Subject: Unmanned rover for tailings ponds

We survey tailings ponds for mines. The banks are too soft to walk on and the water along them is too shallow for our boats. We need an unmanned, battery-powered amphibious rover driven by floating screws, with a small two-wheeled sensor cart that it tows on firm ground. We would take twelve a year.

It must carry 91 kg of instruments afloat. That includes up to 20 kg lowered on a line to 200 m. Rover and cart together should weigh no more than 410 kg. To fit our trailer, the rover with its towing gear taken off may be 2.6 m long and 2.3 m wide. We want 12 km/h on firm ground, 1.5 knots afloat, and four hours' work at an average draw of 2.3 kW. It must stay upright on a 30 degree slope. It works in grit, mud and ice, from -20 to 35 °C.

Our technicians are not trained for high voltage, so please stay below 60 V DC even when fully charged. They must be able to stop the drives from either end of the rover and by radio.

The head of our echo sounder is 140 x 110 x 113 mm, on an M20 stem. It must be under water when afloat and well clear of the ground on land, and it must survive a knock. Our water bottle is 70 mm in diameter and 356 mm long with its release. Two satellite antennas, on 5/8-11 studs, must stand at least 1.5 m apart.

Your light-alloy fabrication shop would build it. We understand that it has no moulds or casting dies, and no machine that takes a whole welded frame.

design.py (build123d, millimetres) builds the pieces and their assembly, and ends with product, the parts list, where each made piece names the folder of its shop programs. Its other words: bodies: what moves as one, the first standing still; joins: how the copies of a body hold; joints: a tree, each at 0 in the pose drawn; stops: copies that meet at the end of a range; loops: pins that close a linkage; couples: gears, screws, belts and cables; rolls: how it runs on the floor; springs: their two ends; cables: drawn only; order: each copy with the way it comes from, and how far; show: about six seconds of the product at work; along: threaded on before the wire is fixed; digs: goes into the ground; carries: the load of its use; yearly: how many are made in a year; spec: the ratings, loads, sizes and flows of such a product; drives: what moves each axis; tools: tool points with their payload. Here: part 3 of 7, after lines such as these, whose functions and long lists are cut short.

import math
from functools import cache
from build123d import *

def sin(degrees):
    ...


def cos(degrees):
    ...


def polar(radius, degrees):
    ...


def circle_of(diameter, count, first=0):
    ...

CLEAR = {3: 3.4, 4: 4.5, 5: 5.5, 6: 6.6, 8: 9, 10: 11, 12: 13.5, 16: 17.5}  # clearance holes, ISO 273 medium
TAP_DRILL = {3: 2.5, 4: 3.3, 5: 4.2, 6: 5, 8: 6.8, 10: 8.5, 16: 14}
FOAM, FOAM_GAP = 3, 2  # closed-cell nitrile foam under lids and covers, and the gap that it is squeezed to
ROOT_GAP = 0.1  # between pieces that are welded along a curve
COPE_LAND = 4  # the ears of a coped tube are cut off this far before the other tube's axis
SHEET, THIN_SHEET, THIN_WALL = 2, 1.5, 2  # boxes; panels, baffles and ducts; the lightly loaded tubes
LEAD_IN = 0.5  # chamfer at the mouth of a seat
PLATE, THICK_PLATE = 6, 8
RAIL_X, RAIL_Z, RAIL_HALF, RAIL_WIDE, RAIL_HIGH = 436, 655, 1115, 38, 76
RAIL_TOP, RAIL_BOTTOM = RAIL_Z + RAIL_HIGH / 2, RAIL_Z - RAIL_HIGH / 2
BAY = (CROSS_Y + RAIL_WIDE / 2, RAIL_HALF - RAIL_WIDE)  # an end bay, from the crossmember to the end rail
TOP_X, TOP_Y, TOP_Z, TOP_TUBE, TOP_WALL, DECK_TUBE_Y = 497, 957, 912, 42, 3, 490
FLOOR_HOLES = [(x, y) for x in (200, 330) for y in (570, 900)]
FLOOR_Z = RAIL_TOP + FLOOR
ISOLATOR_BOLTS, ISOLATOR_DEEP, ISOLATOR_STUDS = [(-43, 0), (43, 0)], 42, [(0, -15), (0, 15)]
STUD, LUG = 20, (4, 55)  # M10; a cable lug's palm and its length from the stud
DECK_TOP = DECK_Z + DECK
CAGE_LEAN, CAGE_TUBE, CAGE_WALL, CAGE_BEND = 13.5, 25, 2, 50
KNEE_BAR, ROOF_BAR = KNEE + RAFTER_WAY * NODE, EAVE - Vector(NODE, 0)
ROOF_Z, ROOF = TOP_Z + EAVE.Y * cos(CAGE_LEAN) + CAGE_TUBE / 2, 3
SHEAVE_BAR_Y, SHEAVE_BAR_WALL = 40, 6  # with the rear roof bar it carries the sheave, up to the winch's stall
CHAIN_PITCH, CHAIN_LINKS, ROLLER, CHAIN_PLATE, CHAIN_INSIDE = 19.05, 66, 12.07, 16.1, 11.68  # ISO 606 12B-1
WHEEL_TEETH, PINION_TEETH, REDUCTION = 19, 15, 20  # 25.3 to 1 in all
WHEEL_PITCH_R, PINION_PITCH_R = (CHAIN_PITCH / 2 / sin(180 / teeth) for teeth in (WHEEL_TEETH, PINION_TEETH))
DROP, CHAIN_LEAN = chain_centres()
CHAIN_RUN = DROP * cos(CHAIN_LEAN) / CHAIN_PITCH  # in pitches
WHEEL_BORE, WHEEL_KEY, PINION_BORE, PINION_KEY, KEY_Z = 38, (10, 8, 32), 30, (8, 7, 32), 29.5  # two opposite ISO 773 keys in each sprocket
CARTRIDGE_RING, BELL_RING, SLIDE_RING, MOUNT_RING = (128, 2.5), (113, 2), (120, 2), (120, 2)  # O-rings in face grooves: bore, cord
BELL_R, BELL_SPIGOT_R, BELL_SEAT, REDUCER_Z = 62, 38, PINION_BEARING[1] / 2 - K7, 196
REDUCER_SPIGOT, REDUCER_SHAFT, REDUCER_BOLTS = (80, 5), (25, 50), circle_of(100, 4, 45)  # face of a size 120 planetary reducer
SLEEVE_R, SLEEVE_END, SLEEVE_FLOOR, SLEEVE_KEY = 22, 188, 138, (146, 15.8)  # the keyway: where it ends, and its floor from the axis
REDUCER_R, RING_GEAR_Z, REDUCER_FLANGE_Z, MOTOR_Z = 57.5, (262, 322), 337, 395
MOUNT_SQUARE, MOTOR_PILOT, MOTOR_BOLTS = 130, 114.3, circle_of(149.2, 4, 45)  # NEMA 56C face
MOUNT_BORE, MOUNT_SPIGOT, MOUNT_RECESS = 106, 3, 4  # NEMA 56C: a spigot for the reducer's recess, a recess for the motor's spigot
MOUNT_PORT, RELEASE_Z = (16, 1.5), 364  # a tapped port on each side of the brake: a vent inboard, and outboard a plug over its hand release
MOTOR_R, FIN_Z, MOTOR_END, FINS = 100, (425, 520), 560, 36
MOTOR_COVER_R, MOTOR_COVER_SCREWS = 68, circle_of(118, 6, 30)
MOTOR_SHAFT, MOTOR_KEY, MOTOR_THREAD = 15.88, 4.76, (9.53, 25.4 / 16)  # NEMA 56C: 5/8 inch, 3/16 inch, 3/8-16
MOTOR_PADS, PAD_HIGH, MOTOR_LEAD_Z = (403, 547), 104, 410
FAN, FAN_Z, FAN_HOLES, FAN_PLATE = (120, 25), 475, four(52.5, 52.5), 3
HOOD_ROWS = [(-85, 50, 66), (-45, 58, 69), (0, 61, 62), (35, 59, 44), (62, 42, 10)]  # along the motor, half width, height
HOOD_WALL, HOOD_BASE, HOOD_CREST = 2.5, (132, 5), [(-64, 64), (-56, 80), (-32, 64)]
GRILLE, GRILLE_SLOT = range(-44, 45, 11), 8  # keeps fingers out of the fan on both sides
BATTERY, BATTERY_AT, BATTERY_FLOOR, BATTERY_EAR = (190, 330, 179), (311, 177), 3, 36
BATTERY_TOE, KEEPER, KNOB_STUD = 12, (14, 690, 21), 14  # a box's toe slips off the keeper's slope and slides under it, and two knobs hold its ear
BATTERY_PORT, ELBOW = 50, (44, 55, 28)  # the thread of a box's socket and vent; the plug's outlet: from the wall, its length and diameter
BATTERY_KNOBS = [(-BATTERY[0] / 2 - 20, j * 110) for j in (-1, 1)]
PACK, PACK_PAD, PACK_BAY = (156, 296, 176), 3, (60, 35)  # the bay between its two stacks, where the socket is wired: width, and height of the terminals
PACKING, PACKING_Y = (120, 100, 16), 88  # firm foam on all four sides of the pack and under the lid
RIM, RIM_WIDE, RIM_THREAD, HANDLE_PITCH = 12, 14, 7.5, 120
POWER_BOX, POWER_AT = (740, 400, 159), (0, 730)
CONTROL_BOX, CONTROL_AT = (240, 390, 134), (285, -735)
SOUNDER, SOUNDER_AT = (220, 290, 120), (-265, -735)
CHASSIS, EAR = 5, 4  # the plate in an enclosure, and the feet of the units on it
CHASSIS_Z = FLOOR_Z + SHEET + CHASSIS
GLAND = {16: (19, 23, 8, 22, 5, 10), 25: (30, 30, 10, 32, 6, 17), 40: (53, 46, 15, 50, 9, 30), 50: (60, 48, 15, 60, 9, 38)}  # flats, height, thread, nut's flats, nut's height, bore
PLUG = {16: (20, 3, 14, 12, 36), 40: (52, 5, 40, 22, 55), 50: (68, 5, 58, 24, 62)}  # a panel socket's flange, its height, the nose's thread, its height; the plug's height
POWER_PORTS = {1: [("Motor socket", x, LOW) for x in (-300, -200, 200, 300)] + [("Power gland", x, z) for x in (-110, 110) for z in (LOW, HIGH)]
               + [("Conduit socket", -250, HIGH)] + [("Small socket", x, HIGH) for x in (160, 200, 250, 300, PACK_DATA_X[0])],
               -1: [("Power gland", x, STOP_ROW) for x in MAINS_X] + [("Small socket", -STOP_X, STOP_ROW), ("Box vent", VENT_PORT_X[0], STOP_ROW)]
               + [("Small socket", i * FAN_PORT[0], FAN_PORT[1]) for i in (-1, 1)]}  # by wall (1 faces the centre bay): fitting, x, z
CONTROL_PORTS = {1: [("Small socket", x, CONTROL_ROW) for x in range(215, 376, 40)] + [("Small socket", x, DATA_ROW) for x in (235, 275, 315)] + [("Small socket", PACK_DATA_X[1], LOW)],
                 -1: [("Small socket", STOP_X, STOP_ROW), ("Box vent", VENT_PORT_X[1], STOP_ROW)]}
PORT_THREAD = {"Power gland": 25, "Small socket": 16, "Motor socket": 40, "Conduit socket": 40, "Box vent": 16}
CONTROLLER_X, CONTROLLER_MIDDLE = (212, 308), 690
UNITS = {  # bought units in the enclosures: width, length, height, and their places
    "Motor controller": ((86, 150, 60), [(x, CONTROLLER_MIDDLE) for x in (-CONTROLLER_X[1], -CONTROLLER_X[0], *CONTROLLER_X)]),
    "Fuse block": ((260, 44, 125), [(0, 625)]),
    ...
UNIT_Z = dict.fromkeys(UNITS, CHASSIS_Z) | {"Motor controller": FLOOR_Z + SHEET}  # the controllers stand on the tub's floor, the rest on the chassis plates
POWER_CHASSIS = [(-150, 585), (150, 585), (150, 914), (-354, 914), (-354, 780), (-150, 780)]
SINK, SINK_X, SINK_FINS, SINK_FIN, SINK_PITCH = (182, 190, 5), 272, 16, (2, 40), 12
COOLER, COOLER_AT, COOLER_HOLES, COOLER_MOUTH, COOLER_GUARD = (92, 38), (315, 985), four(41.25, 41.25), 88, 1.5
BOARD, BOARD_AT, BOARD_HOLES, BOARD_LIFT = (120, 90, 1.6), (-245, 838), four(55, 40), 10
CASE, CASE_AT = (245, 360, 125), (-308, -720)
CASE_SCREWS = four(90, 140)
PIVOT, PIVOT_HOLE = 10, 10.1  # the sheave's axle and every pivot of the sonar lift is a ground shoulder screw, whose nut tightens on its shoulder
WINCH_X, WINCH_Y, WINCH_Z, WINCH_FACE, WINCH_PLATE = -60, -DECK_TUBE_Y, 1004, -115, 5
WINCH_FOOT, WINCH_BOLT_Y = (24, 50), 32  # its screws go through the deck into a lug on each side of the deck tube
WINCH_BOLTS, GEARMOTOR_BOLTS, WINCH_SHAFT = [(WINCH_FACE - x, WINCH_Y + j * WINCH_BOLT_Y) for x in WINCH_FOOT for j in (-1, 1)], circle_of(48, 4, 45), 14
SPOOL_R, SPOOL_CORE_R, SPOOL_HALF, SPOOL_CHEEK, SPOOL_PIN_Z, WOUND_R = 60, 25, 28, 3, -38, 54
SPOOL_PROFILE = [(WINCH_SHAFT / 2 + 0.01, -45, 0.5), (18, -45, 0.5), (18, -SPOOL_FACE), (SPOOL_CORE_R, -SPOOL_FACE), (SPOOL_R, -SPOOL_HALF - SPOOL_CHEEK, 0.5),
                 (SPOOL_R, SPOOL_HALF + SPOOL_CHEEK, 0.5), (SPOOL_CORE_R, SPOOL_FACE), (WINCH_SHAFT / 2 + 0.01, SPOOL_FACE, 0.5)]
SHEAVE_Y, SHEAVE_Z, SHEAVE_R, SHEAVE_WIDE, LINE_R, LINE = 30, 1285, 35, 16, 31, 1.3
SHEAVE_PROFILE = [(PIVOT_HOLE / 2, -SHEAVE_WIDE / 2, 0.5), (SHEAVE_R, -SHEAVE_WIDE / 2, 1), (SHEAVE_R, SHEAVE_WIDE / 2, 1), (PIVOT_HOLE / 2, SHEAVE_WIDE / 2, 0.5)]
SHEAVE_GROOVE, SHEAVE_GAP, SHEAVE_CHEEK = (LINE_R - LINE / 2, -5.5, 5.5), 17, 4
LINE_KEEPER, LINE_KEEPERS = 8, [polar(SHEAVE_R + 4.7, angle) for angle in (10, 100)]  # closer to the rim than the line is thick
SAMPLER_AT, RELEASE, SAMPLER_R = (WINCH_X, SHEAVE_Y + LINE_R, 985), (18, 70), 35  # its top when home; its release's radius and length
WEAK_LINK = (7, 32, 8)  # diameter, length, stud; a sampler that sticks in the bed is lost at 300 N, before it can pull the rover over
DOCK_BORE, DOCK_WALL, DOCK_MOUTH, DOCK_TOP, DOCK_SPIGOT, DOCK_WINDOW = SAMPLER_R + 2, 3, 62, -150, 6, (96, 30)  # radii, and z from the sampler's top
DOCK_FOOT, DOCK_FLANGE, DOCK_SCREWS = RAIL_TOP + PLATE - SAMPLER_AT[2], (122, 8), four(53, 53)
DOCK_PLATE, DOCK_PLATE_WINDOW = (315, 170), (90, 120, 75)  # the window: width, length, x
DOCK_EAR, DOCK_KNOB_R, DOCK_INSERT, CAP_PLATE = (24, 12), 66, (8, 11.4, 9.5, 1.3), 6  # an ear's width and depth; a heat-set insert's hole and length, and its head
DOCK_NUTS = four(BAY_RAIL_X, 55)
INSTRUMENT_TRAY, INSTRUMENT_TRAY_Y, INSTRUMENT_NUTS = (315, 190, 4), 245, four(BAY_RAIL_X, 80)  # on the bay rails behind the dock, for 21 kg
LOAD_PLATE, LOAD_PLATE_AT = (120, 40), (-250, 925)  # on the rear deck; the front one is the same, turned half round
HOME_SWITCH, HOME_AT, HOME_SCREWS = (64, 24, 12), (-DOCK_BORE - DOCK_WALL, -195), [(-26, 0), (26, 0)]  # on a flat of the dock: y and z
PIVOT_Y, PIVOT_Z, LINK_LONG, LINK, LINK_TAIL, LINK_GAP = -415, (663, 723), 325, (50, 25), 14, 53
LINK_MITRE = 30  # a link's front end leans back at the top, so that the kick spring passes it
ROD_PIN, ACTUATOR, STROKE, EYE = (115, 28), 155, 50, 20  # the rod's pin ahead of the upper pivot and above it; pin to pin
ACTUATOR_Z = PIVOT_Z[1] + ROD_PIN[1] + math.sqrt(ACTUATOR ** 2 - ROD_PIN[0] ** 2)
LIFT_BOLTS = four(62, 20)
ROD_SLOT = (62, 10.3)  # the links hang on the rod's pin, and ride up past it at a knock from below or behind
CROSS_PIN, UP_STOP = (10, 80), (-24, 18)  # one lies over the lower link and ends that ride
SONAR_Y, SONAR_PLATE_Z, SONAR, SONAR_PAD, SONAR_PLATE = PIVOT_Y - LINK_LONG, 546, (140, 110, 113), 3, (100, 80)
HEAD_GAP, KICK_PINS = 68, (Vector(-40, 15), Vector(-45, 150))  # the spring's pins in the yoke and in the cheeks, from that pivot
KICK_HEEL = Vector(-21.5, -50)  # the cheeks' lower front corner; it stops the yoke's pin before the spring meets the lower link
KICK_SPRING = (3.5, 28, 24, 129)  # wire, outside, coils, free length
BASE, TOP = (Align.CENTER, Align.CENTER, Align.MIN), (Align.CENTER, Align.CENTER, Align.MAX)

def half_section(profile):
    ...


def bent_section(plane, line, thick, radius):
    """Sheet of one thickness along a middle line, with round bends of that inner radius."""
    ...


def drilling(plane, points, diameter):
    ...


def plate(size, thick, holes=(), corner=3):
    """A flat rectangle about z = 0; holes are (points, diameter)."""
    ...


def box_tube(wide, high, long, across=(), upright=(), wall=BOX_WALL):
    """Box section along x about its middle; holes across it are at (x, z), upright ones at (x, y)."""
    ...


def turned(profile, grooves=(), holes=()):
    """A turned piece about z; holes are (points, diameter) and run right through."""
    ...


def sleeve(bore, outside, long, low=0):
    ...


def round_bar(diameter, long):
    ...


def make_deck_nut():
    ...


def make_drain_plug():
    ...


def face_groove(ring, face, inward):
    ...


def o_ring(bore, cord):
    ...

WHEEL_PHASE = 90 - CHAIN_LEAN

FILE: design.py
def chain_pins():
    """Clockwise, from where the chain leaves the wheel."""
    wrap, pins = PINION_TEETH * (0.5 - CHAIN_LEAN / 180), []
    for k in range(CHAIN_LINKS):
        if k < CHAIN_RUN:
            pins.append(Vector(polar(WHEEL_PITCH_R, WHEEL_PHASE)) + Vector(polar(k * CHAIN_PITCH, -CHAIN_LEAN)))
        elif k < CHAIN_RUN + wrap:
            pins.append(Vector(DROP, 0) + Vector(polar(PINION_PITCH_R, WHEEL_PHASE - (k - CHAIN_RUN) * 360 / PINION_TEETH)))
        elif k < 2 * CHAIN_RUN + wrap:
            pins.append(Vector(DROP, 0) + Vector(polar(PINION_PITCH_R, -WHEEL_PHASE)) - Vector(polar((k - CHAIN_RUN - wrap) * CHAIN_PITCH, CHAIN_LEAN)))
        else:
            pins.append(Vector(polar(WHEEL_PITCH_R, WHEEL_PHASE + (CHAIN_LINKS - k) * 360 / WHEEL_TEETH)))
    return pins


def make_chain():
    pins, sheet = chain_pins(), 1.9
    links = [Location((p + q) / 2, math.degrees(math.atan2(q.Y - p.Y, q.X - p.X))) for p, q in zip(pins, pins[1:] + pins[:1])]
    with BuildPart() as chain:
        for side in (-1, 1):
            for layer in (0, 1):  # inner and outer plates
                with BuildSketch(Plane.XY.offset(side * (CHAIN_INSIDE / 2 + (layer + 0.5) * sheet))):
                    with Locations(*links[layer::2]):
                        SlotCenterToCenter(CHAIN_PITCH, CHAIN_PLATE - 1.5 * layer)
                extrude(amount=sheet / 2, both=True)
        extrude(drilling(Plane.XY, pins, ROLLER), amount=CHAIN_INSIDE / 2, both=True)
    return chain.part


# ==== Reducer, motor and its cooling, about the motor's axis


def mount_outline(plane):
    with BuildSketch(plane) as outline:
        RectangleRounded(MOUNT_SQUARE, MOUNT_SQUARE, 12)
        with Locations(*MOTOR_BOLTS):
            Circle(CLEAR[10] / 2, mode=Mode.SUBTRACT)
    return outline.sketch


def make_reducer_case():
    with BuildPart() as case:
        extrude(mount_outline(Plane.XY.offset(RING_GEAR_Z[1])), amount=REDUCER_FLANGE_Z - RING_GEAR_Z[1])
        revolve(half_section([(0, REDUCER_Z - REDUCER_SPIGOT[1]), (REDUCER_SPIGOT[0] / 2 - 0.02, REDUCER_Z - REDUCER_SPIGOT[1], 0.5), (REDUCER_SPIGOT[0] / 2 - 0.02, REDUCER_Z), (REDUCER_R + 3, REDUCER_Z, 1),
                              (REDUCER_R + 3, RING_GEAR_Z[0], 2), (50, RING_GEAR_Z[0]), (50, REDUCER_FLANGE_Z), (0, REDUCER_FLANGE_Z)]), Axis.Z)
        extrude(drilling(Plane.XY.offset(REDUCER_FLANGE_Z), [(0, 0)], MOTOR_PILOT), amount=-MOUNT_RECESS, mode=Mode.SUBTRACT)
        revolve(half_section([(0, 0), (17.55, 0), (17.55, 235), (46, 235), (46, 315), (20.05, 315), (20.05, MOTOR_Z), (0, MOTOR_Z)]), Axis.Z, mode=Mode.SUBTRACT)
        extrude(drilling(Plane.XY.offset(REDUCER_Z), REDUCER_BOLTS, 10), amount=20, mode=Mode.SUBTRACT)
    return case.part


def make_reducer_ring_gear():
    return sleeve(100, 2 * REDUCER_R, RING_GEAR_Z[1] - RING_GEAR_Z[0], RING_GEAR_Z[0])


def make_reducer_output():
    tip = REDUCER_Z - REDUCER_SPIGOT[1] - REDUCER_SHAFT[1]
    with BuildPart() as output:
        revolve(half_section([(0, tip), (REDUCER_SHAFT[0] / 2, tip, 1), (REDUCER_SHAFT[0] / 2, tip + REDUCER_SHAFT[1]), (17.5, tip + REDUCER_SHAFT[1]), (17.5, 235.1), (44, 235.1), (44, 275), (0, 275)]), Axis.Z)
        with BuildSketch(Plane((0, 0, SLEEVE_KEY[0] + 20), x_dir=(0, 0, 1), z_dir=(1, 0, 0))):
            SlotOverall(40, PINION_KEY[0] - 0.04)
        extrude(amount=SLEEVE_KEY[1] - 0.3)
    return output.part


def make_reducer_input():
    with BuildPart() as quill:
        add(turned([(0, 275.5), (42, 275.5), (42, 314.9), (20, 314.9), (20, 344), (MOTOR_SHAFT / 2, 344, 0.5), (MOTOR_SHAFT / 2, 312), (0, 312)]))
        with Locations((0, 0, 312)):
            Box(MOTOR_SHAFT / 2 + 2.2, MOTOR_KEY, 40, align=(Align.MIN, Align.CENTER, Align.MIN), mode=Mode.SUBTRACT)
    return quill.part


MOUNT_LONG = MOTOR_Z - REDUCER_FLANGE_Z


def make_motor_mount():
    """Joins reducer and motor, and keeps the brake dry between two O-rings."""
    with BuildPart() as mount:
        extrude(mount_outline(Plane.XY), amount=MOUNT_LONG)
        revolve(half_section([(0, 0), (0, -MOUNT_SPIGOT), (MOTOR_PILOT / 2 - 0.03, -MOUNT_SPIGOT, LEAD_IN), (MOTOR_PILOT / 2 - 0.03, 0)]), Axis.Z)
        Cylinder(MOUNT_BORE / 2, 2 * MOTOR_Z, mode=Mode.SUBTRACT)
        extrude(drilling(Plane.XY.offset(MOUNT_LONG), [(0, 0)], MOTOR_PILOT), amount=-MOUNT_RECESS, mode=Mode.SUBTRACT)
        chamfer(mount.edges().filter_by(GeomType.CIRCLE).group_by(Axis.Z)[-1].sort_by(SortBy.RADIUS)[-1], LEAD_IN)
        for face, inward in ((0, 1), (MOUNT_LONG, -1)):
            revolve(face_groove(MOUNT_RING, face, inward), Axis.Z, mode=Mode.SUBTRACT)
        extrude(drilling(Plane.XZ, [(0, RELEASE_Z - REDUCER_FLANGE_Z)], MOUNT_PORT[0]), amount=MOUNT_SQUARE, both=True, mode=Mode.SUBTRACT)
    return mount.part


def make_mount_ring():
    return o_ring(*MOUNT_RING)


def make_brake_plug():
    return make_drain_plug()


def make_brake_vent():
    return gland(MOUNT_PORT[0], vent=True)


def motor_bell(profile, pad_z, lug_z):
    with BuildPart() as bell:
        revolve(half_section(profile), Axis.Z)
        with Locations((0, 0, lug_z)):
            with PolarLocations(MOTOR_R - 11, 8, 22.5):
                Cylinder(8, 20)  # lugs of the tie bolts
        for side in (-1, 1):
            with Locations((side * (PAD_HIGH - 18), 0, pad_z)):
                Box(36, 30, 16)
            extrude(drilling(Plane.YZ.offset(side * PAD_HIGH), [(0, pad_z)], 6), amount=-14 * side, mode=Mode.SUBTRACT)
    return bell.part


def make_motor_front_bell():
    with BuildPart() as bell:
        add(motor_bell([(MOTOR_SHAFT / 2 + 0.05, MOTOR_Z - 3), (MOTOR_PILOT / 2 - 0.03, MOTOR_Z - 3, 0.5), (MOTOR_PILOT / 2 - 0.03, MOTOR_Z), (86, MOTOR_Z, 3), (MOTOR_R - 8, FIN_Z[0]),
                        (MOTOR_SHAFT / 2 + 0.05, FIN_Z[0])], MOTOR_PADS[0], FIN_Z[0] - 10))
        extrude(drilling(Plane.XZ.offset(80), [(0, MOTOR_LEAD_Z)], 26), amount=MOTOR_R - 80)  # cable outlet, inboard
        extrude(drilling(Plane.XY.offset(MOTOR_Z), MOTOR_BOLTS, MOTOR_THREAD[0]), amount=21, mode=Mode.SUBTRACT)
    return bell.part


def make_motor_rear_bell():
    with BuildPart() as bell:
        add(motor_bell([(0, MOTOR_END), (0, MOTOR_END - 4), (26, MOTOR_END - 4), (26, 536), (MOTOR_SHAFT / 2 + 0.05, 536), (MOTOR_SHAFT / 2 + 0.05, FIN_Z[1]), (MOTOR_R - 8, FIN_Z[1]),
                        (MOTOR_R - 8, FIN_Z[1] + 14), (80, MOTOR_END, 3)], MOTOR_PADS[1], FIN_Z[1] + 10))
        with Locations((0, 0, FIN_Z[1] + 20)):
            with PolarLocations(MOTOR_R - 11, 8, 22.5):
                Cylinder(7, MOTOR_END - FIN_Z[1], align=BASE, mode=Mode.SUBTRACT)  # scallops for the tie bolts' heads
                add(fastener("ISO4762 M6x6"))
        add(sleeve(2 * MOTOR_COVER_R, 2 * MOTOR_COVER_R + 2, 1, MOTOR_END - 1), mode=Mode.SUBTRACT)  # the seam of the encoder's cover
        with Locations(*[(x, y, MOTOR_END) for x, y in MOTOR_COVER_SCREWS]):
            add(fastener("ISO7380 M4x6"))
    return bell.part


def make_motor_stator():
    with BuildPart() as stator:
        with BuildSketch(Plane.XY.offset(FIN_Z[0])):
            Circle(MOTOR_R - 9)
            with PolarLocations(MOTOR_R - 6, FINS):
                Rectangle(12, 6)
            Circle(60, mode=Mode.SUBTRACT)
        extrude(amount=FIN_Z[1] - FIN_Z[0])
    return stator.part


def make_motor_rotor():
    r = MOTOR_SHAFT / 2
    with BuildPart() as rotor:
        add(turned([(0, 314), (r, 314, 1), (r, FIN_Z[0] + 0.1), (18, FIN_Z[0] + 0.1), (18, 440), (59, 440), (59, 505), (18, 505), (18, FIN_Z[1] - 0.1), (r, FIN_Z[1] - 0.1), (r, 548), (0, 548)]))
        with Locations((0, 0, 316)):
            Box(r + 2, MOTOR_KEY - 0.04, 28, align=(Align.MIN, Align.CENTER, Align.MIN))  # its key
    return rotor.part


def make_motor_screw():
    with BuildPart() as screw:
        Cylinder(14.3 / 2, MOTOR_THREAD[0], align=BASE)
        with BuildSketch(Plane.XY.offset(MOTOR_THREAD[0])):
            RegularPolygon(4, 6, major_radius=False)
        extrude(amount=-5, mode=Mode.SUBTRACT)
        Cylinder(MOTOR_THREAD[0] / 2, 88.9, align=TOP)
    return screw.part


def make_motor_brake():
    """A quarter turn of a 6 mm hexagon key in its release cam frees the screw for towing; its lead runs through the front bell to the motor's cable."""
    bore, rim = MOTOR_SHAFT / 2 + 0.5, MOUNT_BORE / 2 - 1.5
    with BuildPart() as brake:
        add(turned([(bore, 349), (rim, 349, 2), (rim, 376), (48, 376), (48, 384), (rim, 384), (rim, MOTOR_Z - 3), (bore, MOTOR_Z - 3)]))
        with BuildSketch(Plane.XZ.offset(-rim)):
            with Locations((0, RELEASE_Z)):
                RegularPolygon(3, 6, major_radius=False)
        extrude(amount=8, mode=Mode.SUBTRACT)
    return brake.part


def make_motor_encoder():
    return sleeve(MOTOR_SHAFT + 1, 44, 14, 536)


def make_fan_plate():
    pads = [(z - FAN_Z, 0) for z in MOTOR_PADS]
    with BuildPart() as guard:
        add(plate((168, HOOD_BASE[0]), FAN_PLATE, [(FAN_HOLES, CLEAR[4]), (pads, CLEAR[6])], corner=10))
        with BuildSketch():
            for x in GRILLE:
                with Locations((x, 0)):
                    SlotOverall(2 * round(math.sqrt(57 ** 2 - x ** 2)), GRILLE_SLOT, rotation=90)
        extrude(amount=FAN_PLATE, both=True, mode=Mode.SUBTRACT)
    return guard.part


def make_fan():
    """Frame and impeller as one."""
    with BuildPart() as fan:
        with BuildSketch():
            RectangleRounded(FAN[0], FAN[0], 6)
            Circle(57.8, mode=Mode.SUBTRACT)
            Circle(21)
            with Locations(*FAN_HOLES):
                Circle(CLEAR[4] / 2, mode=Mode.SUBTRACT)
        extrude(amount=FAN[1])
        with Locations((0, 0, 1.7)):
            Box(FAN[0] - 2, 5, 3.4)
        with Locations(*[Rot(0, 0, 360 * k / 7) * Pos(37, 0, 14) * Rot(40, 0, 0) for k in range(7)]):
            Box(36, 24, 1.5)
    return fan.part


def hood_form(wall):
    with BuildPart() as form:
        for x, half, high in HOOD_ROWS:
            half, high, x = half - wall, high - wall, x - wall * (x in (HOOD_ROWS[0][0], HOOD_ROWS[-1][0]))
            with BuildSketch(Plane.YZ.offset(x)):
                with BuildLine():
                    arch = Spline((half, 1), (0.92 * half, 0.6 * high), (0.68 * half, 0.93 * high), (0, high), (-0.68 * half, 0.93 * high), (-0.92 * half, 0.6 * high), (-half, 1))
                    Line(arch @ 1, arch @ 0)
                make_face()
        loft()
    return form.part


def make_fan_hood():
    """Keeps rain and mud off the fan; its mouth faces the case, toward -x."""
    with BuildPart() as hood:
        add(hood_form(0))
        with BuildSketch():
            RectangleRounded(HOOD_BASE[0], HOOD_BASE[0], 8)
        extrude(amount=HOOD_BASE[1])
        with BuildSketch(Plane.XZ):
            Polygon(*HOOD_CREST, align=None)
        extrude(amount=HOOD_WALL, both=True)
        add(hood_form(HOOD_WALL), mode=Mode.SUBTRACT)
        split(bisect_by=Plane((-HOOD_BASE[0] / 2 - 0.5, 0, HOOD_BASE[1]), z_dir=(cos(15), 0, sin(15))))
        extrude(drilling(Plane.XY, FAN_HOLES, 11), amount=14)
        extrude(drilling(Plane.XY, FAN_HOLES, 3.3), amount=12, mode=Mode.SUBTRACT)
        extrude(drilling(Plane.XY, [(MOTOR_PADS[0] - FAN_Z, 0)], 11), amount=100, mode=Mode.SUBTRACT)  # lets the fan plate's screw and its key through the lip
        Cylinder(54, HOOD_BASE[1] - 2, align=BASE)
        with BuildSketch():
            for x in GRILLE:
                with Locations((x, 0)):
                    SlotOverall(2 * round(math.sqrt(51 ** 2 - x ** 2)), GRILLE_SLOT, rotation=90)
        extrude(amount=HOOD_BASE[1] - 2, mode=Mode.SUBTRACT)
    return hood.part


# ==== Batteries and enclosures


def lid_screws(size):
    """Round the rim, 90 apart at most."""
    half = [side / 2 - RIM_WIDE / 2 for side in size[:2]]
    xs, ys = ([h * (2 * k / math.ceil(h / 45) - 1) for k in range(math.ceil(h / 45) + 1)] for h in half)
    return [(x, y) for x in xs for y in ys if x in (xs[0], xs[-1]) or y in (ys[0], ys[-1])]


def border(size, thick, holes):
    """holes are (diameter, depth from the top)."""
    with BuildPart() as ring:
        with BuildSketch():
            RectangleRounded(*size[:2], 3)
            RectangleRounded(size[0] - 2 * RIM_WIDE, size[1] - 2 * RIM_WIDE, 4, mode=Mode.SUBTRACT)
        extrude(amount=thick / 2, both=True)
        for diameter, deep in holes:
            extrude(drilling(Plane.XY.offset(thick / 2), lid_screws(size), diameter), amount=-deep, mode=Mode.SUBTRACT)
    return ring.part


def rim(size):
    return border(size, RIM, [(4, RIM_THREAD), (TAP_DRILL[4], RIM_THREAD + 1.5)])  # blind, so the box stays sealed


def lid_gasket(size):
    return border(size, FOAM, [(CLEAR[4], FOAM)])


def lid(size, holes=()):
    return plate(size[:2], SHEET, [(lid_screws(size), CLEAR[4]), *holes])


def floor_holes(size, at):
    spots = [(i * x - at[0], j * y - at[1]) for x, y in FLOOR_HOLES for i in (-1, 1) for j in (-1, 1)]
    return [(x, y) for x, y in spots if abs(x) < size[0] / 2 and abs(y) < size[1] / 2]


def tub(size, at, walls, feet=()):
    """Four walls folded up from the floor; the open corners are sealed by welding."""
    wide, long, high = size
    bend, inward = 2 * SHEET, -math.copysign(1, at[1])
    with BuildPart() as box:
        for plane, span, other in ((Plane.XZ, wide, long), (Plane.YZ, long, wide)):
            wall = span / 2 - SHEET / 2
            extrude(bent_section(plane, [(-wall, high), (-wall, SHEET / 2), (wall, SHEET / 2), (wall, high)], SHEET, SHEET), amount=other / 2 - bend - 1, both=True)
            with BuildSketch(plane):
                with Locations((-wall, bend + 2), (wall, bend + 2)):
                    Rectangle(SHEET, high - bend - 2, align=(Align.CENTER, Align.MIN))
            extrude(amount=other / 2 - SHEET - ROOT_GAP, both=True)
        extrude(drilling(Plane.XY, floor_holes(size, at), CLEAR[6]), amount=SHEET, mode=Mode.SUBTRACT)
        if feet:
            extrude(drilling(Plane.XY, feet, CLEAR[4]), amount=SHEET, mode=Mode.SUBTRACT)
        for side, row in walls.items():
            for fitting, x, z in row:
                extrude(drilling(Plane.XZ, [(x - at[0], z - FLOOR_Z)], PORT_THREAD[fitting] + 0.4), amount=-side * inward * long, mode=Mode.SUBTRACT)
    return box.part


def unit_feet(name):
    return [(0, j * (UNITS[name][0][1] / 2 + 6)) for j in (-1, 1)]


def feet_in(at, z):
    """The screws of the units that stand at that height in the enclosure, about its middle."""
    return [(x + dx - at[0], y + dy - at[1]) for name, (_, places) in UNITS.items() for x, y in places if y * at[1] > 0 and UNIT_Z[name] == z for dx, dy in unit_feet(name)]


def chassis(size, at, outline, holes=()):
    with BuildPart() as carrier:
        with BuildSketch() as sketch:
            Polygon(*outline, align=None)
            fillet(sketch.vertices(), 6)
            for points, diameter in ((floor_holes(size, at), 14), (feet_in(at, CHASSIS_Z), 4), *holes):  # the floor bolts seal on the tub
                with Locations(*points):
                    Circle(diameter / 2, mode=Mode.SUBTRACT)
        extrude(amount=CHASSIS / 2, both=True)
    return carrier.part


def make_battery_floor():
    with BuildPart() as floor:
        with BuildSketch():
            with Locations(((BATTERY_TOE - BATTERY_EAR) / 2, 0)):
                RectangleRounded(BATTERY[0] + BATTERY_EAR + BATTERY_TOE, BATTERY[1], 3)
            with Locations(*BATTERY_KNOBS):
                Circle(CLEAR[6] / 2, mode=Mode.SUBTRACT)
        extrude(amount=BATTERY_FLOOR / 2, both=True)
    return floor.part


def make_battery_wall():
    """A long and a short side; two of them close the box."""
    x, y = BATTERY[0] / 2 - SHEET / 2, BATTERY[1] / 2 - SHEET / 2
    with BuildPart() as wall:
        extrude(bent_section(Plane.XY, [(x, -BATTERY[1] / 2), (x, y), (SHEET - BATTERY[0] / 2, y)], SHEET, SHEET), amount=BATTERY[2] / 2, both=True)
        extrude(drilling(Plane.YZ, [(0, 0)], BATTERY_PORT + 0.4), amount=BATTERY[0], mode=Mode.SUBTRACT)
    return wall.part


def make_battery_rim():
    return rim(BATTERY)


def make_battery_gasket():
    return lid_gasket(BATTERY)


HANDLE_SCREWS = [(0, j * HANDLE_PITCH / 2) for j in (-1, 1)]


def make_battery_lid():
    return lid(BATTERY, [(HANDLE_SCREWS, CLEAR[6])])


def make_battery_handle():
    with BuildPart() as handle:
        extrude(bent_section(Plane.YZ, [(-HANDLE_PITCH / 2, 0), (-HANDLE_PITCH / 2, 30), (HANDLE_PITCH / 2, 30), (HANDLE_PITCH / 2, 0)], 12, 8), amount=10, both=True)
        extrude(drilling(Plane.XY, HANDLE_SCREWS, 6), amount=13, mode=Mode.SUBTRACT)
    return handle.part


def make_battery_pad():
    return plate(PACK[:2], PACK_PAD, corner=6)


def make_pack_cushion():
    return plate(PACKING[:2], PACKING[2], [([(0, HANDLE_PITCH / 2 - PACKING_Y)], 16)], corner=6)  # the hole clears a handle's screw


def make_cell_pack():
    """Two stacks of seven cells; the management board lies low between them, its terminals upward."""
    stack = (PACK[1] - PACK_BAY[0]) / 2
    with BuildPart() as pack:
        Box(*PACK, align=BASE)
        fillet(pack.edges().filter_by(Axis.Z), 6)
        with Locations((0, 0, PACK_BAY[1])):
            Box(PACK[0], PACK_BAY[0], PACK[2], align=BASE, mode=Mode.SUBTRACT)
        with Locations(*[(0, j * (PACK[1] - stack) / 2, PACK[2]) for j in (-1, 1)]):
            with GridLocations(0, stack / 7, 1, 6):
                Box(PACK[0], 1.5, 6, mode=Mode.SUBTRACT)  # between the cells
    return pack.part


def make_battery_knob():
    with BuildPart() as knob:
        with BuildSketch(Plane.XY.offset(10)):
            Circle(14)
            with PolarLocations(16, 6):
                Circle(4.5, mode=Mode.SUBTRACT)
        extrude(amount=10)
        Cylinder(7, 10, align=BASE)
        Cylinder(3, KNOB_STUD, align=TOP)
    return knob.part


def make_power_tub():
    return tub(POWER_BOX, POWER_AT, POWER_PORTS, feet_in(POWER_AT, UNIT_Z["Motor controller"]))


def make_power_rim():
    return rim(POWER_BOX)


def make_power_gasket():
    return lid_gasket(POWER_BOX)


def make_power_lid():
    return lid(POWER_BOX)


def make_power_chassis():
    in_box = lambda points: [(x - POWER_AT[0], y - POWER_AT[1]) for x, y in points]
    return chassis(POWER_BOX, POWER_AT, in_box(POWER_CHASSIS), [(in_box((BOARD_AT[0] + x, BOARD_AT[1] + y) for x, y in BOARD_HOLES), 3)])


def make_heat_sink():
    """A length of stock profile along z; its face lies on y = 0, and its screws come out between the fins."""
    with BuildPart() as sink:
        with BuildSketch():
            Rectangle(SINK[0], SINK[2], align=(Align.CENTER, Align.MAX))
            with GridLocations(SINK_PITCH, 0, SINK_FINS, 1):
                Rectangle(SINK_FIN[0], SINK[2] + SINK_FIN[1], align=(Align.CENTER, Align.MAX))
        extrude(amount=SINK[1] / 2, both=True)
        extrude(drilling(Plane.XZ, [(x - SINK_X, y) for x in CONTROLLER_X for _, y in unit_feet("Motor controller")], 4), amount=SINK[2], mode=Mode.SUBTRACT)
    return sink.part


def make_cooler_fan():
    """Frame, impeller and finger guard as one."""
    wide, high = COOLER
    with BuildPart() as fan:
        with BuildSketch():
            RectangleRounded(wide, wide, 5)
            Circle(COOLER_MOUTH / 2, mode=Mode.SUBTRACT)
            Circle(20)
            with Locations(*COOLER_HOLES):
                Circle(CLEAR[4] / 2, mode=Mode.SUBTRACT)
        extrude(amount=high)
        with Locations(*[Rot(0, 0, 360 * k / 5) * Pos(30, 0, high / 2) * Rot(45, 0, 0) for k in range(5)]):
            Box(23, 22, 1.5)
        with BuildSketch(Plane.XY.offset(high)):
            for radius in (38, 30):
                Circle(radius)
                Circle(radius - COOLER_GUARD, mode=Mode.SUBTRACT)
            with PolarLocations(0, 2, angular_range=180):
                Rectangle(wide - 1, 3)
        extrude(amount=COOLER_GUARD)
    return fan.part


def make_control_tub():
    return tub(CONTROL_BOX, CONTROL_AT, CONTROL_PORTS)


def make_control_rim():
    return rim(CONTROL_BOX)


def make_control_gasket():
    return lid_gasket(CONTROL_BOX)


def make_control_lid():
    return lid(CONTROL_BOX)


def make_control_chassis():
    x, y = (side / 2 - RIM_WIDE - 2 for side in CONTROL_BOX[:2])
    return chassis(CONTROL_BOX, CONTROL_AT, [(-x, -y), (x, -y), (x, y), (-x, y)])

def unit(name, fins=0):
    wide, long, high = UNITS[name][0]
    with BuildPart() as case:
        Box(wide, long, high, align=BASE)
        fillet(case.edges().filter_by(Axis.Z), 4)
        Box(wide - 10, long + 24, EAR, align=BASE)
        extrude(drilling(Plane.XY, unit_feet(name), CLEAR[4]), amount=EAR, mode=Mode.SUBTRACT)
        if fins:
            with Locations((0, 0, high)):
                with GridLocations(wide / (fins + 1), 0, fins, 1):
                    Box(4, long * 0.6, 12, mode=Mode.SUBTRACT)
    return case.part


def make_motor_controller():
    return unit("Motor controller")


def make_fuse_block():
    return unit("Fuse block")


def make_contactor():
    return unit("Contactor")


def make_safety_relay():
    return unit("Safety relay")


def make_motor_bus():
    return unit("Motor bus")


def make_converter():
    return unit("Converter", fins=6)


def make_computer():
    return unit("Computer", fins=12)


def make_payload_driver():
    return unit("Payload driver")


def make_shunt_regulator():
    return unit("Shunt regulator", fins=9)


def make_stop_board():
    with BuildPart() as board:
        with BuildSketch():
            Rectangle(*BOARD[:2])
            with Locations(*BOARD_HOLES):
                Circle(1.6, mode=Mode.SUBTRACT)
        extrude(amount=BOARD[2])
    return board.part


def make_board_standoff():
    with BuildPart() as standoff:
        with BuildSketch():
            RegularPolygon(2.75, 6, major_radius=False)
            Circle(1.5, mode=Mode.SUBTRACT)
        extrude(amount=BOARD_LIFT)
        Cylinder(1.5, 7, align=(Align.CENTER, Align.CENTER, Align.CENTER))
    return standoff.part


def make_sounder():
    with BuildPart() as sounder:
        Box(*SOUNDER, align=BASE)
        fillet(sounder.edges().filter_by(Axis.Z), 25)
        chamfer(sounder.edges().group_by(Axis.Z)[-1], 10)
        with Locations((0, 0, 0.7 * SOUNDER[2])):
            Box(SOUNDER[0] + 8, SOUNDER[1] - 40, 8)  # the lid's flange
        Box(SOUNDER[0] - 55, SOUNDER[1] + 64, PLATE, align=BASE)
        extrude(drilling(Plane.XY, floor_holes((400, 400), SOUNDER_AT), CLEAR[6]), amount=PLATE, mode=Mode.SUBTRACT)
    return sounder.part


def gland(size, vent=False):
    flats, high, long, _, _, bore = GLAND[size]
    with BuildPart() as body:
        with BuildSketch():
            RegularPolygon(flats / 2, 6, major_radius=False)
        extrude(amount=high / 4)
        Cylinder(size / 2, long, align=TOP)
        if not vent:
            revolve(half_section([(0, 0), (flats / 2 - 1, 0), (flats / 2 - 1, high, 3), (0, high)]), Axis.Z)
            Cylinder(bore / 2, 3 * high, mode=Mode.SUBTRACT)
    return body.part


def lock_nut(size, flats, high):
    with BuildPart() as nut:
        with BuildSketch():
            RegularPolygon(flats / 2, 6, major_radius=False)
            Circle(size / 2, mode=Mode.SUBTRACT)
        extrude(amount=high)
    return nut.part


def make_power_gland():
    return gland(25)


def panel_socket(size):
    flange, thick, nose, high, _ = PLUG[size]
    return turned([(0, -GLAND[size][2]), (size / 2, -GLAND[size][2], 0.8), (size / 2, 0), (flange / 2, 0), (flange / 2, thick), (nose / 2, thick), (nose / 2, high, 0.8), (0, high)])


def straight_plug(size):
    """Its screw ring and body as one."""
    flange, thick, nose, high, long = PLUG[size]
    return turned([(0, high + 0.5), (nose / 2, high + 0.5), (nose / 2, thick), (flange / 2, thick, 0.5), (flange / 2, high + 4, 1), (flange / 2 - 3, high + 4), (flange / 2 - 3, long, 1), (0, long)])


def make_small_socket():
    return panel_socket(16)


def make_motor_socket():
    return panel_socket(40)


def make_conduit_socket():
    return panel_socket(40)


def make_small_plug():
    return straight_plug(16)


def make_motor_plug():
    return straight_plug(40)


def make_conduit_plug():
    return straight_plug(40)


def make_battery_socket():
    return panel_socket(BATTERY_PORT)


def make_battery_plug():
    """Its screw ring and body as one."""
    with BuildPart() as plug:
        add(straight_plug(BATTERY_PORT))
        extrude(drilling(Plane.YZ, [(0, ELBOW[0])], ELBOW[2]), amount=ELBOW[1])
    return plug.part


def make_battery_vent():
    return gland(BATTERY_PORT, vent=True)


def make_box_vent():
    return gland(16, vent=True)


def make_box_vent_nut():
    return make_small_socket_nut()


def make_small_socket_nut():
    return lock_nut(16, *GLAND[16][3:5])


def make_power_gland_nut():
    return lock_nut(25, *GLAND[25][3:5])


def make_motor_socket_nut():
    return make_conduit_socket_nut()


def make_conduit_socket_nut():
    return lock_nut(40, *GLAND[40][3:5])


def make_battery_socket_nut():
    return lock_nut(BATTERY_PORT, *GLAND[BATTERY_PORT][3:5])


def make_battery_vent_nut():
    return make_battery_socket_nut()


def make_aerial_nut():
    return lock_nut(16, 22, 5)


def make_stop_button():
    with BuildPart() as button:
        Cylinder(14.75, 11, align=BASE)
        Cylinder(9, 21, align=BASE)
        with Locations((0, 0, 20)):
            Cylinder(20, 19, align=BASE)
        fillet(button.edges().sort_by(Axis.Z)[-1], 9)
        Cylinder(11, 13, align=TOP)
    return button.part


def make_stop_contacts():
    """The fixing ring with its two opening contacts."""
    with BuildPart() as contacts:
        Box(29.5, 29.5, 17, align=TOP)
        with Locations((0, 0, -17)):
            with GridLocations(10, 0, 2, 1):
                Box(9.7, 38, 28, align=TOP)
        Cylinder(11, 12, align=TOP, mode=Mode.SUBTRACT)
    return contacts.part


def make_isolator_knob():
    with BuildPart() as knob:
        with BuildSketch():
            Circle(34)
            SlotOverall(104, 26)
            with Locations(*ISOLATOR_BOLTS):
                Circle(CLEAR[5] / 2, mode=Mode.SUBTRACT)
        extrude(amount=6)
        Cylinder(24, 16, align=BASE)
        with BuildSketch():
            SlotOverall(56, 12)
        extrude(amount=34)
        Cylinder(16, 14, align=TOP)
    return knob.part


def make_isolator():
    with BuildPart() as switch:
        Box(68, 56, ISOLATOR_DEEP, align=TOP)
        fillet(switch.edges().filter_by(Axis.Z), 8)
        Cylinder(16, 13, align=TOP, mode=Mode.SUBTRACT)
        extrude(drilling(Plane.XY.offset(-ISOLATOR_DEEP), ISOLATOR_STUDS, 10), amount=-STUD)
    return switch.part


def make_cable_lug():
    """Its barrel points along x; the boot that covers it with its nut is not drawn."""
    with BuildPart() as lug:
        with BuildSketch():
            Circle(12)
            Rectangle(42, 16, align=(Align.MIN, Align.CENTER))
            Circle(5.25, mode=Mode.SUBTRACT)
        extrude(amount=LUG[0])
        extrude(drilling(Plane.YZ.offset(22), [(0, 9)], 17), amount=LUG[1] - 22)
    return lug.part


# ==== Payloads


def make_payload_case():
    with BuildPart() as case:
        Box(CASE[0] - 8, CASE[1] - 8, CASE[2] - 3, align=BASE)
        fillet(case.edges().filter_by(Axis.Z), 14)
        fillet(case.edges().group_by(Axis.Z)[-1], 6)
        with BuildSketch(Plane.YZ):
            with Locations((0, (CASE[2] + 2) / 2)):
                RectangleRounded(CASE[1], CASE[2] - 2, 8)
        rib = extrude(amount=6, both=True, mode=Mode.PRIVATE)
        with GridLocations(28, 0, 7, 1):
            add(rib)
        extrude(drilling(Plane.XY, CASE_SCREWS, 6), amount=13, mode=Mode.SUBTRACT)
    return case.part


def make_payload_handle():
    x, y = 4 - CASE[0] / 2, 40 - CASE[1] / 2
    with BuildPart() as handle:
        with BuildLine() as path:
            FilletPolyline((x, y, 18), (x - 18, y, 18), (x - 18, y, CASE[2] - 18), (x, y, CASE[2] - 18), radius=12)
        with BuildSketch(Plane(path.wire() @ 0, z_dir=path.wire() % 0)):
            Circle(6)
        sweep(path=path.line)
    return handle.part


def make_winch_bracket():
    """Drawn about the winch's axis, z; the deck lies toward -y."""
    low = DECK_TOP - WINCH_Z + WINCH_PLATE / 2
    with BuildPart() as bracket:
        line = [(36, WINCH_PLATE / 2), (low, WINCH_PLATE / 2), (low, -62)]
        extrude(bent_section(Plane.YZ, line, WINCH_PLATE, 6), amount=44, both=True)
        for points, diameter in (([(0, 0)], 28.2), (GEARMOTOR_BOLTS, CLEAR[5])):
            extrude(drilling(Plane.XY, points, diameter), amount=WINCH_PLATE, mode=Mode.SUBTRACT)
        extrude(drilling(Plane.XZ, [(y - WINCH_Y, x - WINCH_FACE) for x, y in WINCH_BOLTS], CLEAR[6]), amount=WINCH_Z, mode=Mode.SUBTRACT)
    return bracket.part


def make_winch_lug():
    """About the middle of its two screws; the deck tube lies toward -y."""
    inner = math.sqrt((TOP_TUBE / 2) ** 2 - (TOP_TUBE / 2 - THICK_PLATE) ** 2) - WINCH_BOLT_Y
    with BuildPart() as lug:
        with BuildSketch():
            with Locations((0, inner)):
                Rectangle(60, 26, align=(Align.CENTER, Align.MIN))
            with GridLocations(WINCH_FOOT[1] - WINCH_FOOT[0], 0, 2, 1):
                Circle(3, mode=Mode.SUBTRACT)
        extrude(amount=THICK_PLATE / 2, both=True)
    return lug.part


def make_winch_motor():
    with BuildPart() as motor:
        revolve(half_section([(0, -250), (22, -250, 3), (22, -232), (31, -232, 2), (31, -190), (30, -190), (30, -76), (31, -76), (31, 0, 1), (14, 0), (14, 3), (WINCH_SHAFT / 2 + 0.05, 3),
                              (WINCH_SHAFT / 2 + 0.05, -20), (12.05, -20), (12.05, -30.1), (0, -30.1)]), Axis.Z)
        extrude(drilling(Plane.XY, GEARMOTOR_BOLTS, 5), amount=-12, mode=Mode.SUBTRACT)
    return motor.part


def make_winch_shaft():
    with BuildPart() as shaft:
        revolve(half_section([(0, -30), (12, -30), (12, -20.1), (WINCH_SHAFT / 2, -20.1), (WINCH_SHAFT / 2, 60, 1), (0, 60)]), Axis.Z)
        extrude(drilling(Plane.XZ, [(0, WINCH_X - WINCH_FACE + SPOOL_PIN_Z)], 5), amount=WINCH_SHAFT, both=True, mode=Mode.SUBTRACT)
    return shaft.part


SPOOL_GROOVE = (SPOOL_CORE_R, -SPOOL_HALF, SPOOL_HALF)


def make_spool():
    with BuildPart() as spool:
        add(turned(SPOOL_PROFILE, [SPOOL_GROOVE]))
        extrude(drilling(Plane.XZ, [(0, SPOOL_PIN_Z)], 5), amount=SPOOL_R, both=True, mode=Mode.SUBTRACT)
    return spool.part


def make_spool_pin():
    return turned([(0, -18), (2.5, -18, 0.5), (2.5, 18, 0.5), (0, 18)])


def make_wound_line():
    return sleeve(2 * SPOOL_CORE_R, 2 * WOUND_R, 2 * SPOOL_HALF, -SPOOL_HALF)


def make_sheave():
    return turned(SHEAVE_PROFILE, [SHEAVE_GROOVE])


def make_sheave_cheek():
    """About the sheave, x along the rover and y up; it is welded under two bars."""
    top = ROOF_Z - CAGE_TUBE / 2 - SHEAVE_Z
    bars = [(y - SHEAVE_Y, top) for y in (SHEAVE_BAR_Y, ROOF_BAR.X)]
    rear = bars[1][0] + 20
    with BuildPart() as cheek:
        with BuildSketch() as outline:
            Polygon((-20, -18), (52, -18), (52, 28), (rear, top - 26), (rear, top - COPE_LAND), (-20, top - COPE_LAND), align=None)
            fillet([v for v in outline.vertices() if v.Y < top - 10], 10)
            for points, diameter in ((bars, CAGE_TUBE + 2 * ROOT_GAP), (LINE_KEEPERS, LINE_KEEPER + 2 * ROOT_GAP), ([(0, 0)], PIVOT_HOLE)):
                with Locations(*points):
                    Circle(diameter / 2, mode=Mode.SUBTRACT)
        extrude(amount=SHEAVE_CHEEK / 2, both=True)
    return cheek.part


def make_line_keeper():
    return round_bar(LINE_KEEPER, SHEAVE_GAP + 2 * SHEAVE_CHEEK)


RELEASE_NOSE = [(6, 0), (RELEASE[0], -14)]


def make_sampler_release():
    """Holds the stoppers open, and lets them go at the depth that was set; hanging from z = 0."""
    return turned([(0, -WEAK_LINK[2] - 2), (2.5, -WEAK_LINK[2] - 2), (2.5, 0), *RELEASE_NOSE, (RELEASE[0], -RELEASE[1], 2), (0, -RELEASE[1])])


def make_weak_link():
    """The line's spliced eye slips off its hook, so that the bottle can be carried away; hook and shear pin are not drawn."""
    diameter, long, stud = WEAK_LINK
    return turned([(0, -stud), (2.5, -stud, 0.5), (2.5, 0), (diameter / 2, 0), (diameter / 2, long - 8), (1, long), (0, long)])


def make_sampler():
    """A bottle with a stopper at each end."""
    return turned([(0, -RELEASE[1]), (10, -RELEASE[1]), (26, -96), (26, -108), (6, -114), (6, -124), (SAMPLER_R, -124, 8), (SAMPLER_R, -324, 3), (6, -324), (6, -334), (26, -340), (26, -356, 4), (0, -356)])


def dock_ears(plane):
    with BuildSketch(plane) as ears:
        SlotCenterToCenter(2 * DOCK_KNOB_R, DOCK_EAR[0], rotation=90)
        Circle(DOCK_BORE + 2 * DOCK_WALL + 1)
        Circle(DOCK_BORE, mode=Mode.SUBTRACT)
    return ears.sketch


def make_dock():
    """A funnel leads the sampler into a tube that is open at the top."""
    outside, seat, throat, mouth = DOCK_BORE + DOCK_WALL, Plane.XY.offset(DOCK_TOP - DOCK_SPIGOT), DOCK_FOOT - 26, DOCK_FOOT - 76
    with BuildPart() as dock:
        revolve(half_section([(DOCK_BORE, DOCK_TOP, 1), (DOCK_BORE, DOCK_FOOT), (DOCK_BORE + 4, throat), (DOCK_MOUTH, mouth), (DOCK_MOUTH + DOCK_WALL, mouth + 1), (outside + 4, throat + 1),
                              (outside, DOCK_FOOT), (outside, DOCK_TOP, 0.5)]), Axis.Z)
        extrude(dock_ears(seat), amount=-DOCK_EAR[1])
        extrude(drilling(seat, circle_of(2 * DOCK_KNOB_R, 2, 90), DOCK_INSERT[0]), amount=-DOCK_EAR[1], mode=Mode.SUBTRACT)
        with BuildSketch(Plane.XY.offset(DOCK_FOOT)):
            RectangleRounded(DOCK_FLANGE[0], DOCK_FLANGE[0], 8)
            Circle(DOCK_BORE, mode=Mode.SUBTRACT)
            with Locations(*DOCK_SCREWS):
                Circle(CLEAR[5] / 2, mode=Mode.SUBTRACT)
        extrude(amount=DOCK_FLANGE[1])
        with BuildSketch(Plane.XY.offset(HOME_AT[1])):
            with Locations((0, HOME_AT[0])):
                Rectangle(HOME_SWITCH[0], 20, align=(Align.CENTER, Align.MIN))
            Circle(DOCK_BORE, mode=Mode.SUBTRACT)
        extrude(amount=HOME_SWITCH[1] / 2, both=True)
        extrude(drilling(Plane.XZ.offset(-HOME_AT[0]), [(x, HOME_AT[1]) for x, _ in HOME_SCREWS], 3.3), amount=-11, mode=Mode.SUBTRACT)
        with BuildSketch(Plane.YZ):
            with Locations((0, (DOCK_FOOT + DOCK_TOP - DOCK_EAR[1]) / 2)):
                SlotOverall(*DOCK_WINDOW, rotation=90)  # to hose the bottle down
        extrude(amount=outside, both=True, mode=Mode.SUBTRACT)
    return dock.part


def make_dock_cap():
    """The line draws the sampler's nose into its seat at z = 0. With the two knobs eased it twists free and slides up the line, and the bottle lifts out."""
    outside, neck, foot = DOCK_BORE + DOCK_WALL, RELEASE[0] + 1, DOCK_TOP - DOCK_SPIGOT
    with BuildPart() as cap:
        with BuildSketch(Plane.XY.offset(foot)):
            add(dock_ears(Plane.XY))
            Circle(outside + 1, mode=Mode.SUBTRACT)
            for angle in (90, 270):
                SlotArc(CenterArc((0, 0), DOCK_KNOB_R, angle, 20, mode=Mode.PRIVATE), CLEAR[6], mode=Mode.SUBTRACT)
        extrude(amount=CAP_PLATE)
        revolve(half_section([(4, 8, 1.5), (4, 2), *RELEASE_NOSE, (neck, -18), (neck, -50), (DOCK_BORE, -85), (DOCK_BORE, DOCK_TOP + 0.5, 1), (outside + 0.3, DOCK_TOP + 0.5), (outside + 0.3, foot, 0.5),
                              (outside + DOCK_WALL + 1, foot), (outside + DOCK_WALL + 1, DOCK_TOP + 3), (outside, DOCK_TOP + 8), (outside, -84), (neck + DOCK_WALL, -49), (neck + DOCK_WALL, 8, 10)]), Axis.Z)
    return cap.part


def make_dock_insert():
    """As melted in from below, its 8.5 knurl sunk in the plastic; the knob pulls it against its head."""
    hole, long, head, high = DOCK_INSERT
    return turned([(3, -long), (hole / 2, -long, 0.4), (hole / 2, 0), (head / 2, 0), (head / 2, high), (3, high)])


def make_dock_knob():
    return make_battery_knob()


def make_dock_plate():
    holes = [(DOCK_NUTS, CLEAR[5]), ([(WINCH_X, 0)], 2 * (DOCK_MOUTH + DOCK_WALL + 1)), ([(WINCH_X + x, y) for x, y in DOCK_SCREWS], 5)]
    with BuildPart() as carrier:
        add(plate(DOCK_PLATE, PLATE, holes, corner=8))
        with BuildSketch():
            with Locations((DOCK_PLATE_WINDOW[2], 0)):
                RectangleRounded(*DOCK_PLATE_WINDOW[:2], 15)
        extrude(amount=PLATE, both=True, mode=Mode.SUBTRACT)
    return carrier.part


def make_instrument_tray():
    with BuildPart() as tray:
        add(plate(INSTRUMENT_TRAY[:2], INSTRUMENT_TRAY[2], [(INSTRUMENT_NUTS, CLEAR[5])], corner=8))
        with BuildSketch():
            with GridLocations(220, 110, 2, 2):
                SlotOverall(40, 10, rotation=90)  # for straps
        extrude(amount=INSTRUMENT_TRAY[2], both=True, mode=Mode.SUBTRACT)
    return tray.part


def make_instrument_nut():
    return make_deck_nut()


def make_load_plate():
    return plate(LOAD_PLATE, THIN_SHEET)  # engraved with the load that its deck may take


def make_home_switch():
    with BuildPart() as switch:
        add(plate(HOME_SWITCH[:2], HOME_SWITCH[2], [(HOME_SCREWS, CLEAR[4])]))
    return switch.part


# The sonar lift's plates are drawn with x along the rover's y and y up

LIFT_FACE = -BAY[0] - PLATE


def make_lift_base():
    return plate((150, RAIL_HIGH), PLATE, [(LIFT_BOLTS, CLEAR[8])])


def make_lift_tower():
    """About the lower pivot."""
    back, upper, top = LIFT_FACE - PIVOT_Y, PIVOT_Z[1] - PIVOT_Z[0], ACTUATOR_Z - PIVOT_Z[0]
    with BuildPart() as tower:
        with BuildSketch() as outline:
            Polygon((-18, -18), (back, RAIL_BOTTOM + 6 - PIVOT_Z[0]), (back, upper), (14, top + 13), (-14, top + 13), (-18, upper), (UP_STOP[0] - 16, UP_STOP[1]), align=None)
            fillet([v for v in outline.vertices() if v.X < back - 1], 8)
            with Locations(UP_STOP):
                Circle(CROSS_PIN[0] / 2 + ROOT_GAP, mode=Mode.SUBTRACT)
            with Locations((0, 0), (0, upper), (0, top)):
                Circle(PIVOT_HOLE / 2, mode=Mode.SUBTRACT)
        extrude(amount=PLATE / 2, both=True)
    return tower.part


LINK_ENDS = (Plane((-LINK_LONG / 2 - LINK_TAIL, 0, 0), z_dir=(-cos(LINK_MITRE), 0, sin(LINK_MITRE))), Plane.YZ.offset(LINK_LONG / 2 + LINK_TAIL))


def make_lift_link():
    with BuildPart() as link:
        add(box_tube(*LINK, LINK_LONG + 4 * LINK_TAIL, across=[([(-LINK_LONG / 2, 0), (LINK_LONG / 2, 0)], 12)]))
        for end in LINK_ENDS:
            split(bisect_by=end, keep=Keep.BOTTOM)
    return link.part


def make_link_bush():
    return turned([(5.03, -6), (6.04, -6, 0.5), (6.04, 0), (9, 0), (9, 1), (5.03, 1)])  # as sold, 0.08 over its seat


def make_rod_lug():
    """About the rod's pin, which the links' weight keeps at the rear end of the slot."""
    with BuildPart() as lug:
        with BuildSketch():
            with Locations((-ROD_SLOT[0] / 2, 0)):
                SlotCenterToCenter(ROD_SLOT[0], 26)
                Rectangle(ROD_SLOT[0] + 26, ROD_PIN[1] - LINK[1] / 2, align=(Align.CENTER, Align.MAX))
                SlotCenterToCenter(*ROD_SLOT, mode=Mode.SUBTRACT)
        extrude(amount=PLATE / 2, both=True)
    return lug.part


def make_cross_pin():
    return round_bar(*CROSS_PIN)


def make_eye_spacer():
    return sleeve(10.5, 16, 16)


def make_sonar_cheek():
    """About the lower pivot; the yoke's pin comes home against its chin, and its heel ends the kick."""
    upper, (low, high) = PIVOT_Z[1] - PIVOT_Z[0], KICK_PINS
    front, chin = high.X - 13, low.Y + CROSS_PIN[0] / 2
    with BuildPart() as cheek:
        with BuildSketch() as outline:
            Polygon((KICK_HEEL.X, KICK_HEEL.Y), (16, KICK_HEEL.Y), (16, upper + 14), (high.X + 8, high.Y + 14), (front, high.Y + 14), (front, chin), (KICK_HEEL.X, chin), align=None)
            fillet(outline.vertices(), 8)
            for at, diameter in (((0, 0), PIVOT_HOLE), ((0, upper), PIVOT_HOLE), (high, CROSS_PIN[0] + 2 * ROOT_GAP)):
                with Locations(at):
                    Circle(diameter / 2, mode=Mode.SUBTRACT)
        extrude(amount=PLATE / 2, both=True)
    return cheek.part


def make_head_spacer():
    return sleeve(10.5, 16, (HEAD_GAP - LINK_GAP) / 2)


def make_yoke_bush():
    return make_link_bush()


def make_sonar_yoke():
    """One of its two arms, about the same pivot."""
    foot, pin = SONAR_PLATE_Z + PLATE - PIVOT_Z[0], KICK_PINS[0]
    with BuildPart() as arm:
        with BuildSketch() as outline:
            Polygon((-32, foot), (32, foot), (14, 15), (pin.X - 14, pin.Y + 14), align=None)
            fillet([v for v in outline.vertices() if v.Y > foot + 1], 8)
            for at, diameter in (((0, 0), 12), (pin, CROSS_PIN[0] + 2 * ROOT_GAP)):
                with Locations(at):
                    Circle(diameter / 2, mode=Mode.SUBTRACT)
        extrude(amount=PLATE / 2, both=True)
    return arm.part


KICK_FITTED = round((KICK_PINS[1] - KICK_PINS[0]).length + CROSS_PIN[0] + KICK_SPRING[0], 1)  # from hook to hook


def make_kick_spring():
    wire, outside, *_ = KICK_SPRING
    return sleeve(outside - 2 * wire, outside, KICK_FITTED)


def make_sonar_plate():
    return plate(SONAR_PLATE, PLATE, [([(0, 0)], 20.5)], corner=6)


def make_sonar_cushion():
    return plate(SONAR_PLATE, SONAR_PAD, [([(0, 0)], 20.5)], corner=6)  # keeps the drives' noise from the transducer


def make_transducer():
    with BuildPart() as head:
        Box(*SONAR, align=TOP)
        chamfer(head.edges().filter_by(Axis.Z), 30)
        fillet(head.edges().group_by(Axis.Z)[0], 6)
        Cylinder(10, 22, align=BASE)
    return head.part


def make_transducer_nut():
    return lock_nut(20, 26, 6)


def make_actuator():
    """The rear pin lies along y at the origin, the rod points along z, the motor lies at -x."""
    neck = ACTUATOR - 17
    with BuildPart() as housing:
        with BuildSketch(Plane.XY.offset(14)):
            with Locations((-19, 0)):
                SlotCenterToCenter(38, 44)
        extrude(amount=30)
        with BuildSketch(Plane.XZ):
            Circle(EYE / 2)
            Rectangle(EYE, 14, align=(Align.CENTER, Align.MIN))
            Circle(PIVOT_HOLE / 2, mode=Mode.SUBTRACT)
        extrude(amount=EYE / 2, both=True)
        extrude(drilling(Plane.XY.offset(44), [(-38, 0)], 34), amount=58)
        revolve(half_section([(EYE / 2 + 0.1, 44), (16.5, 44), (16.5, neck - 14), (18, neck - 14), (18, neck), (EYE / 2 + 0.1, neck)]), Axis.Z)
    return housing.part
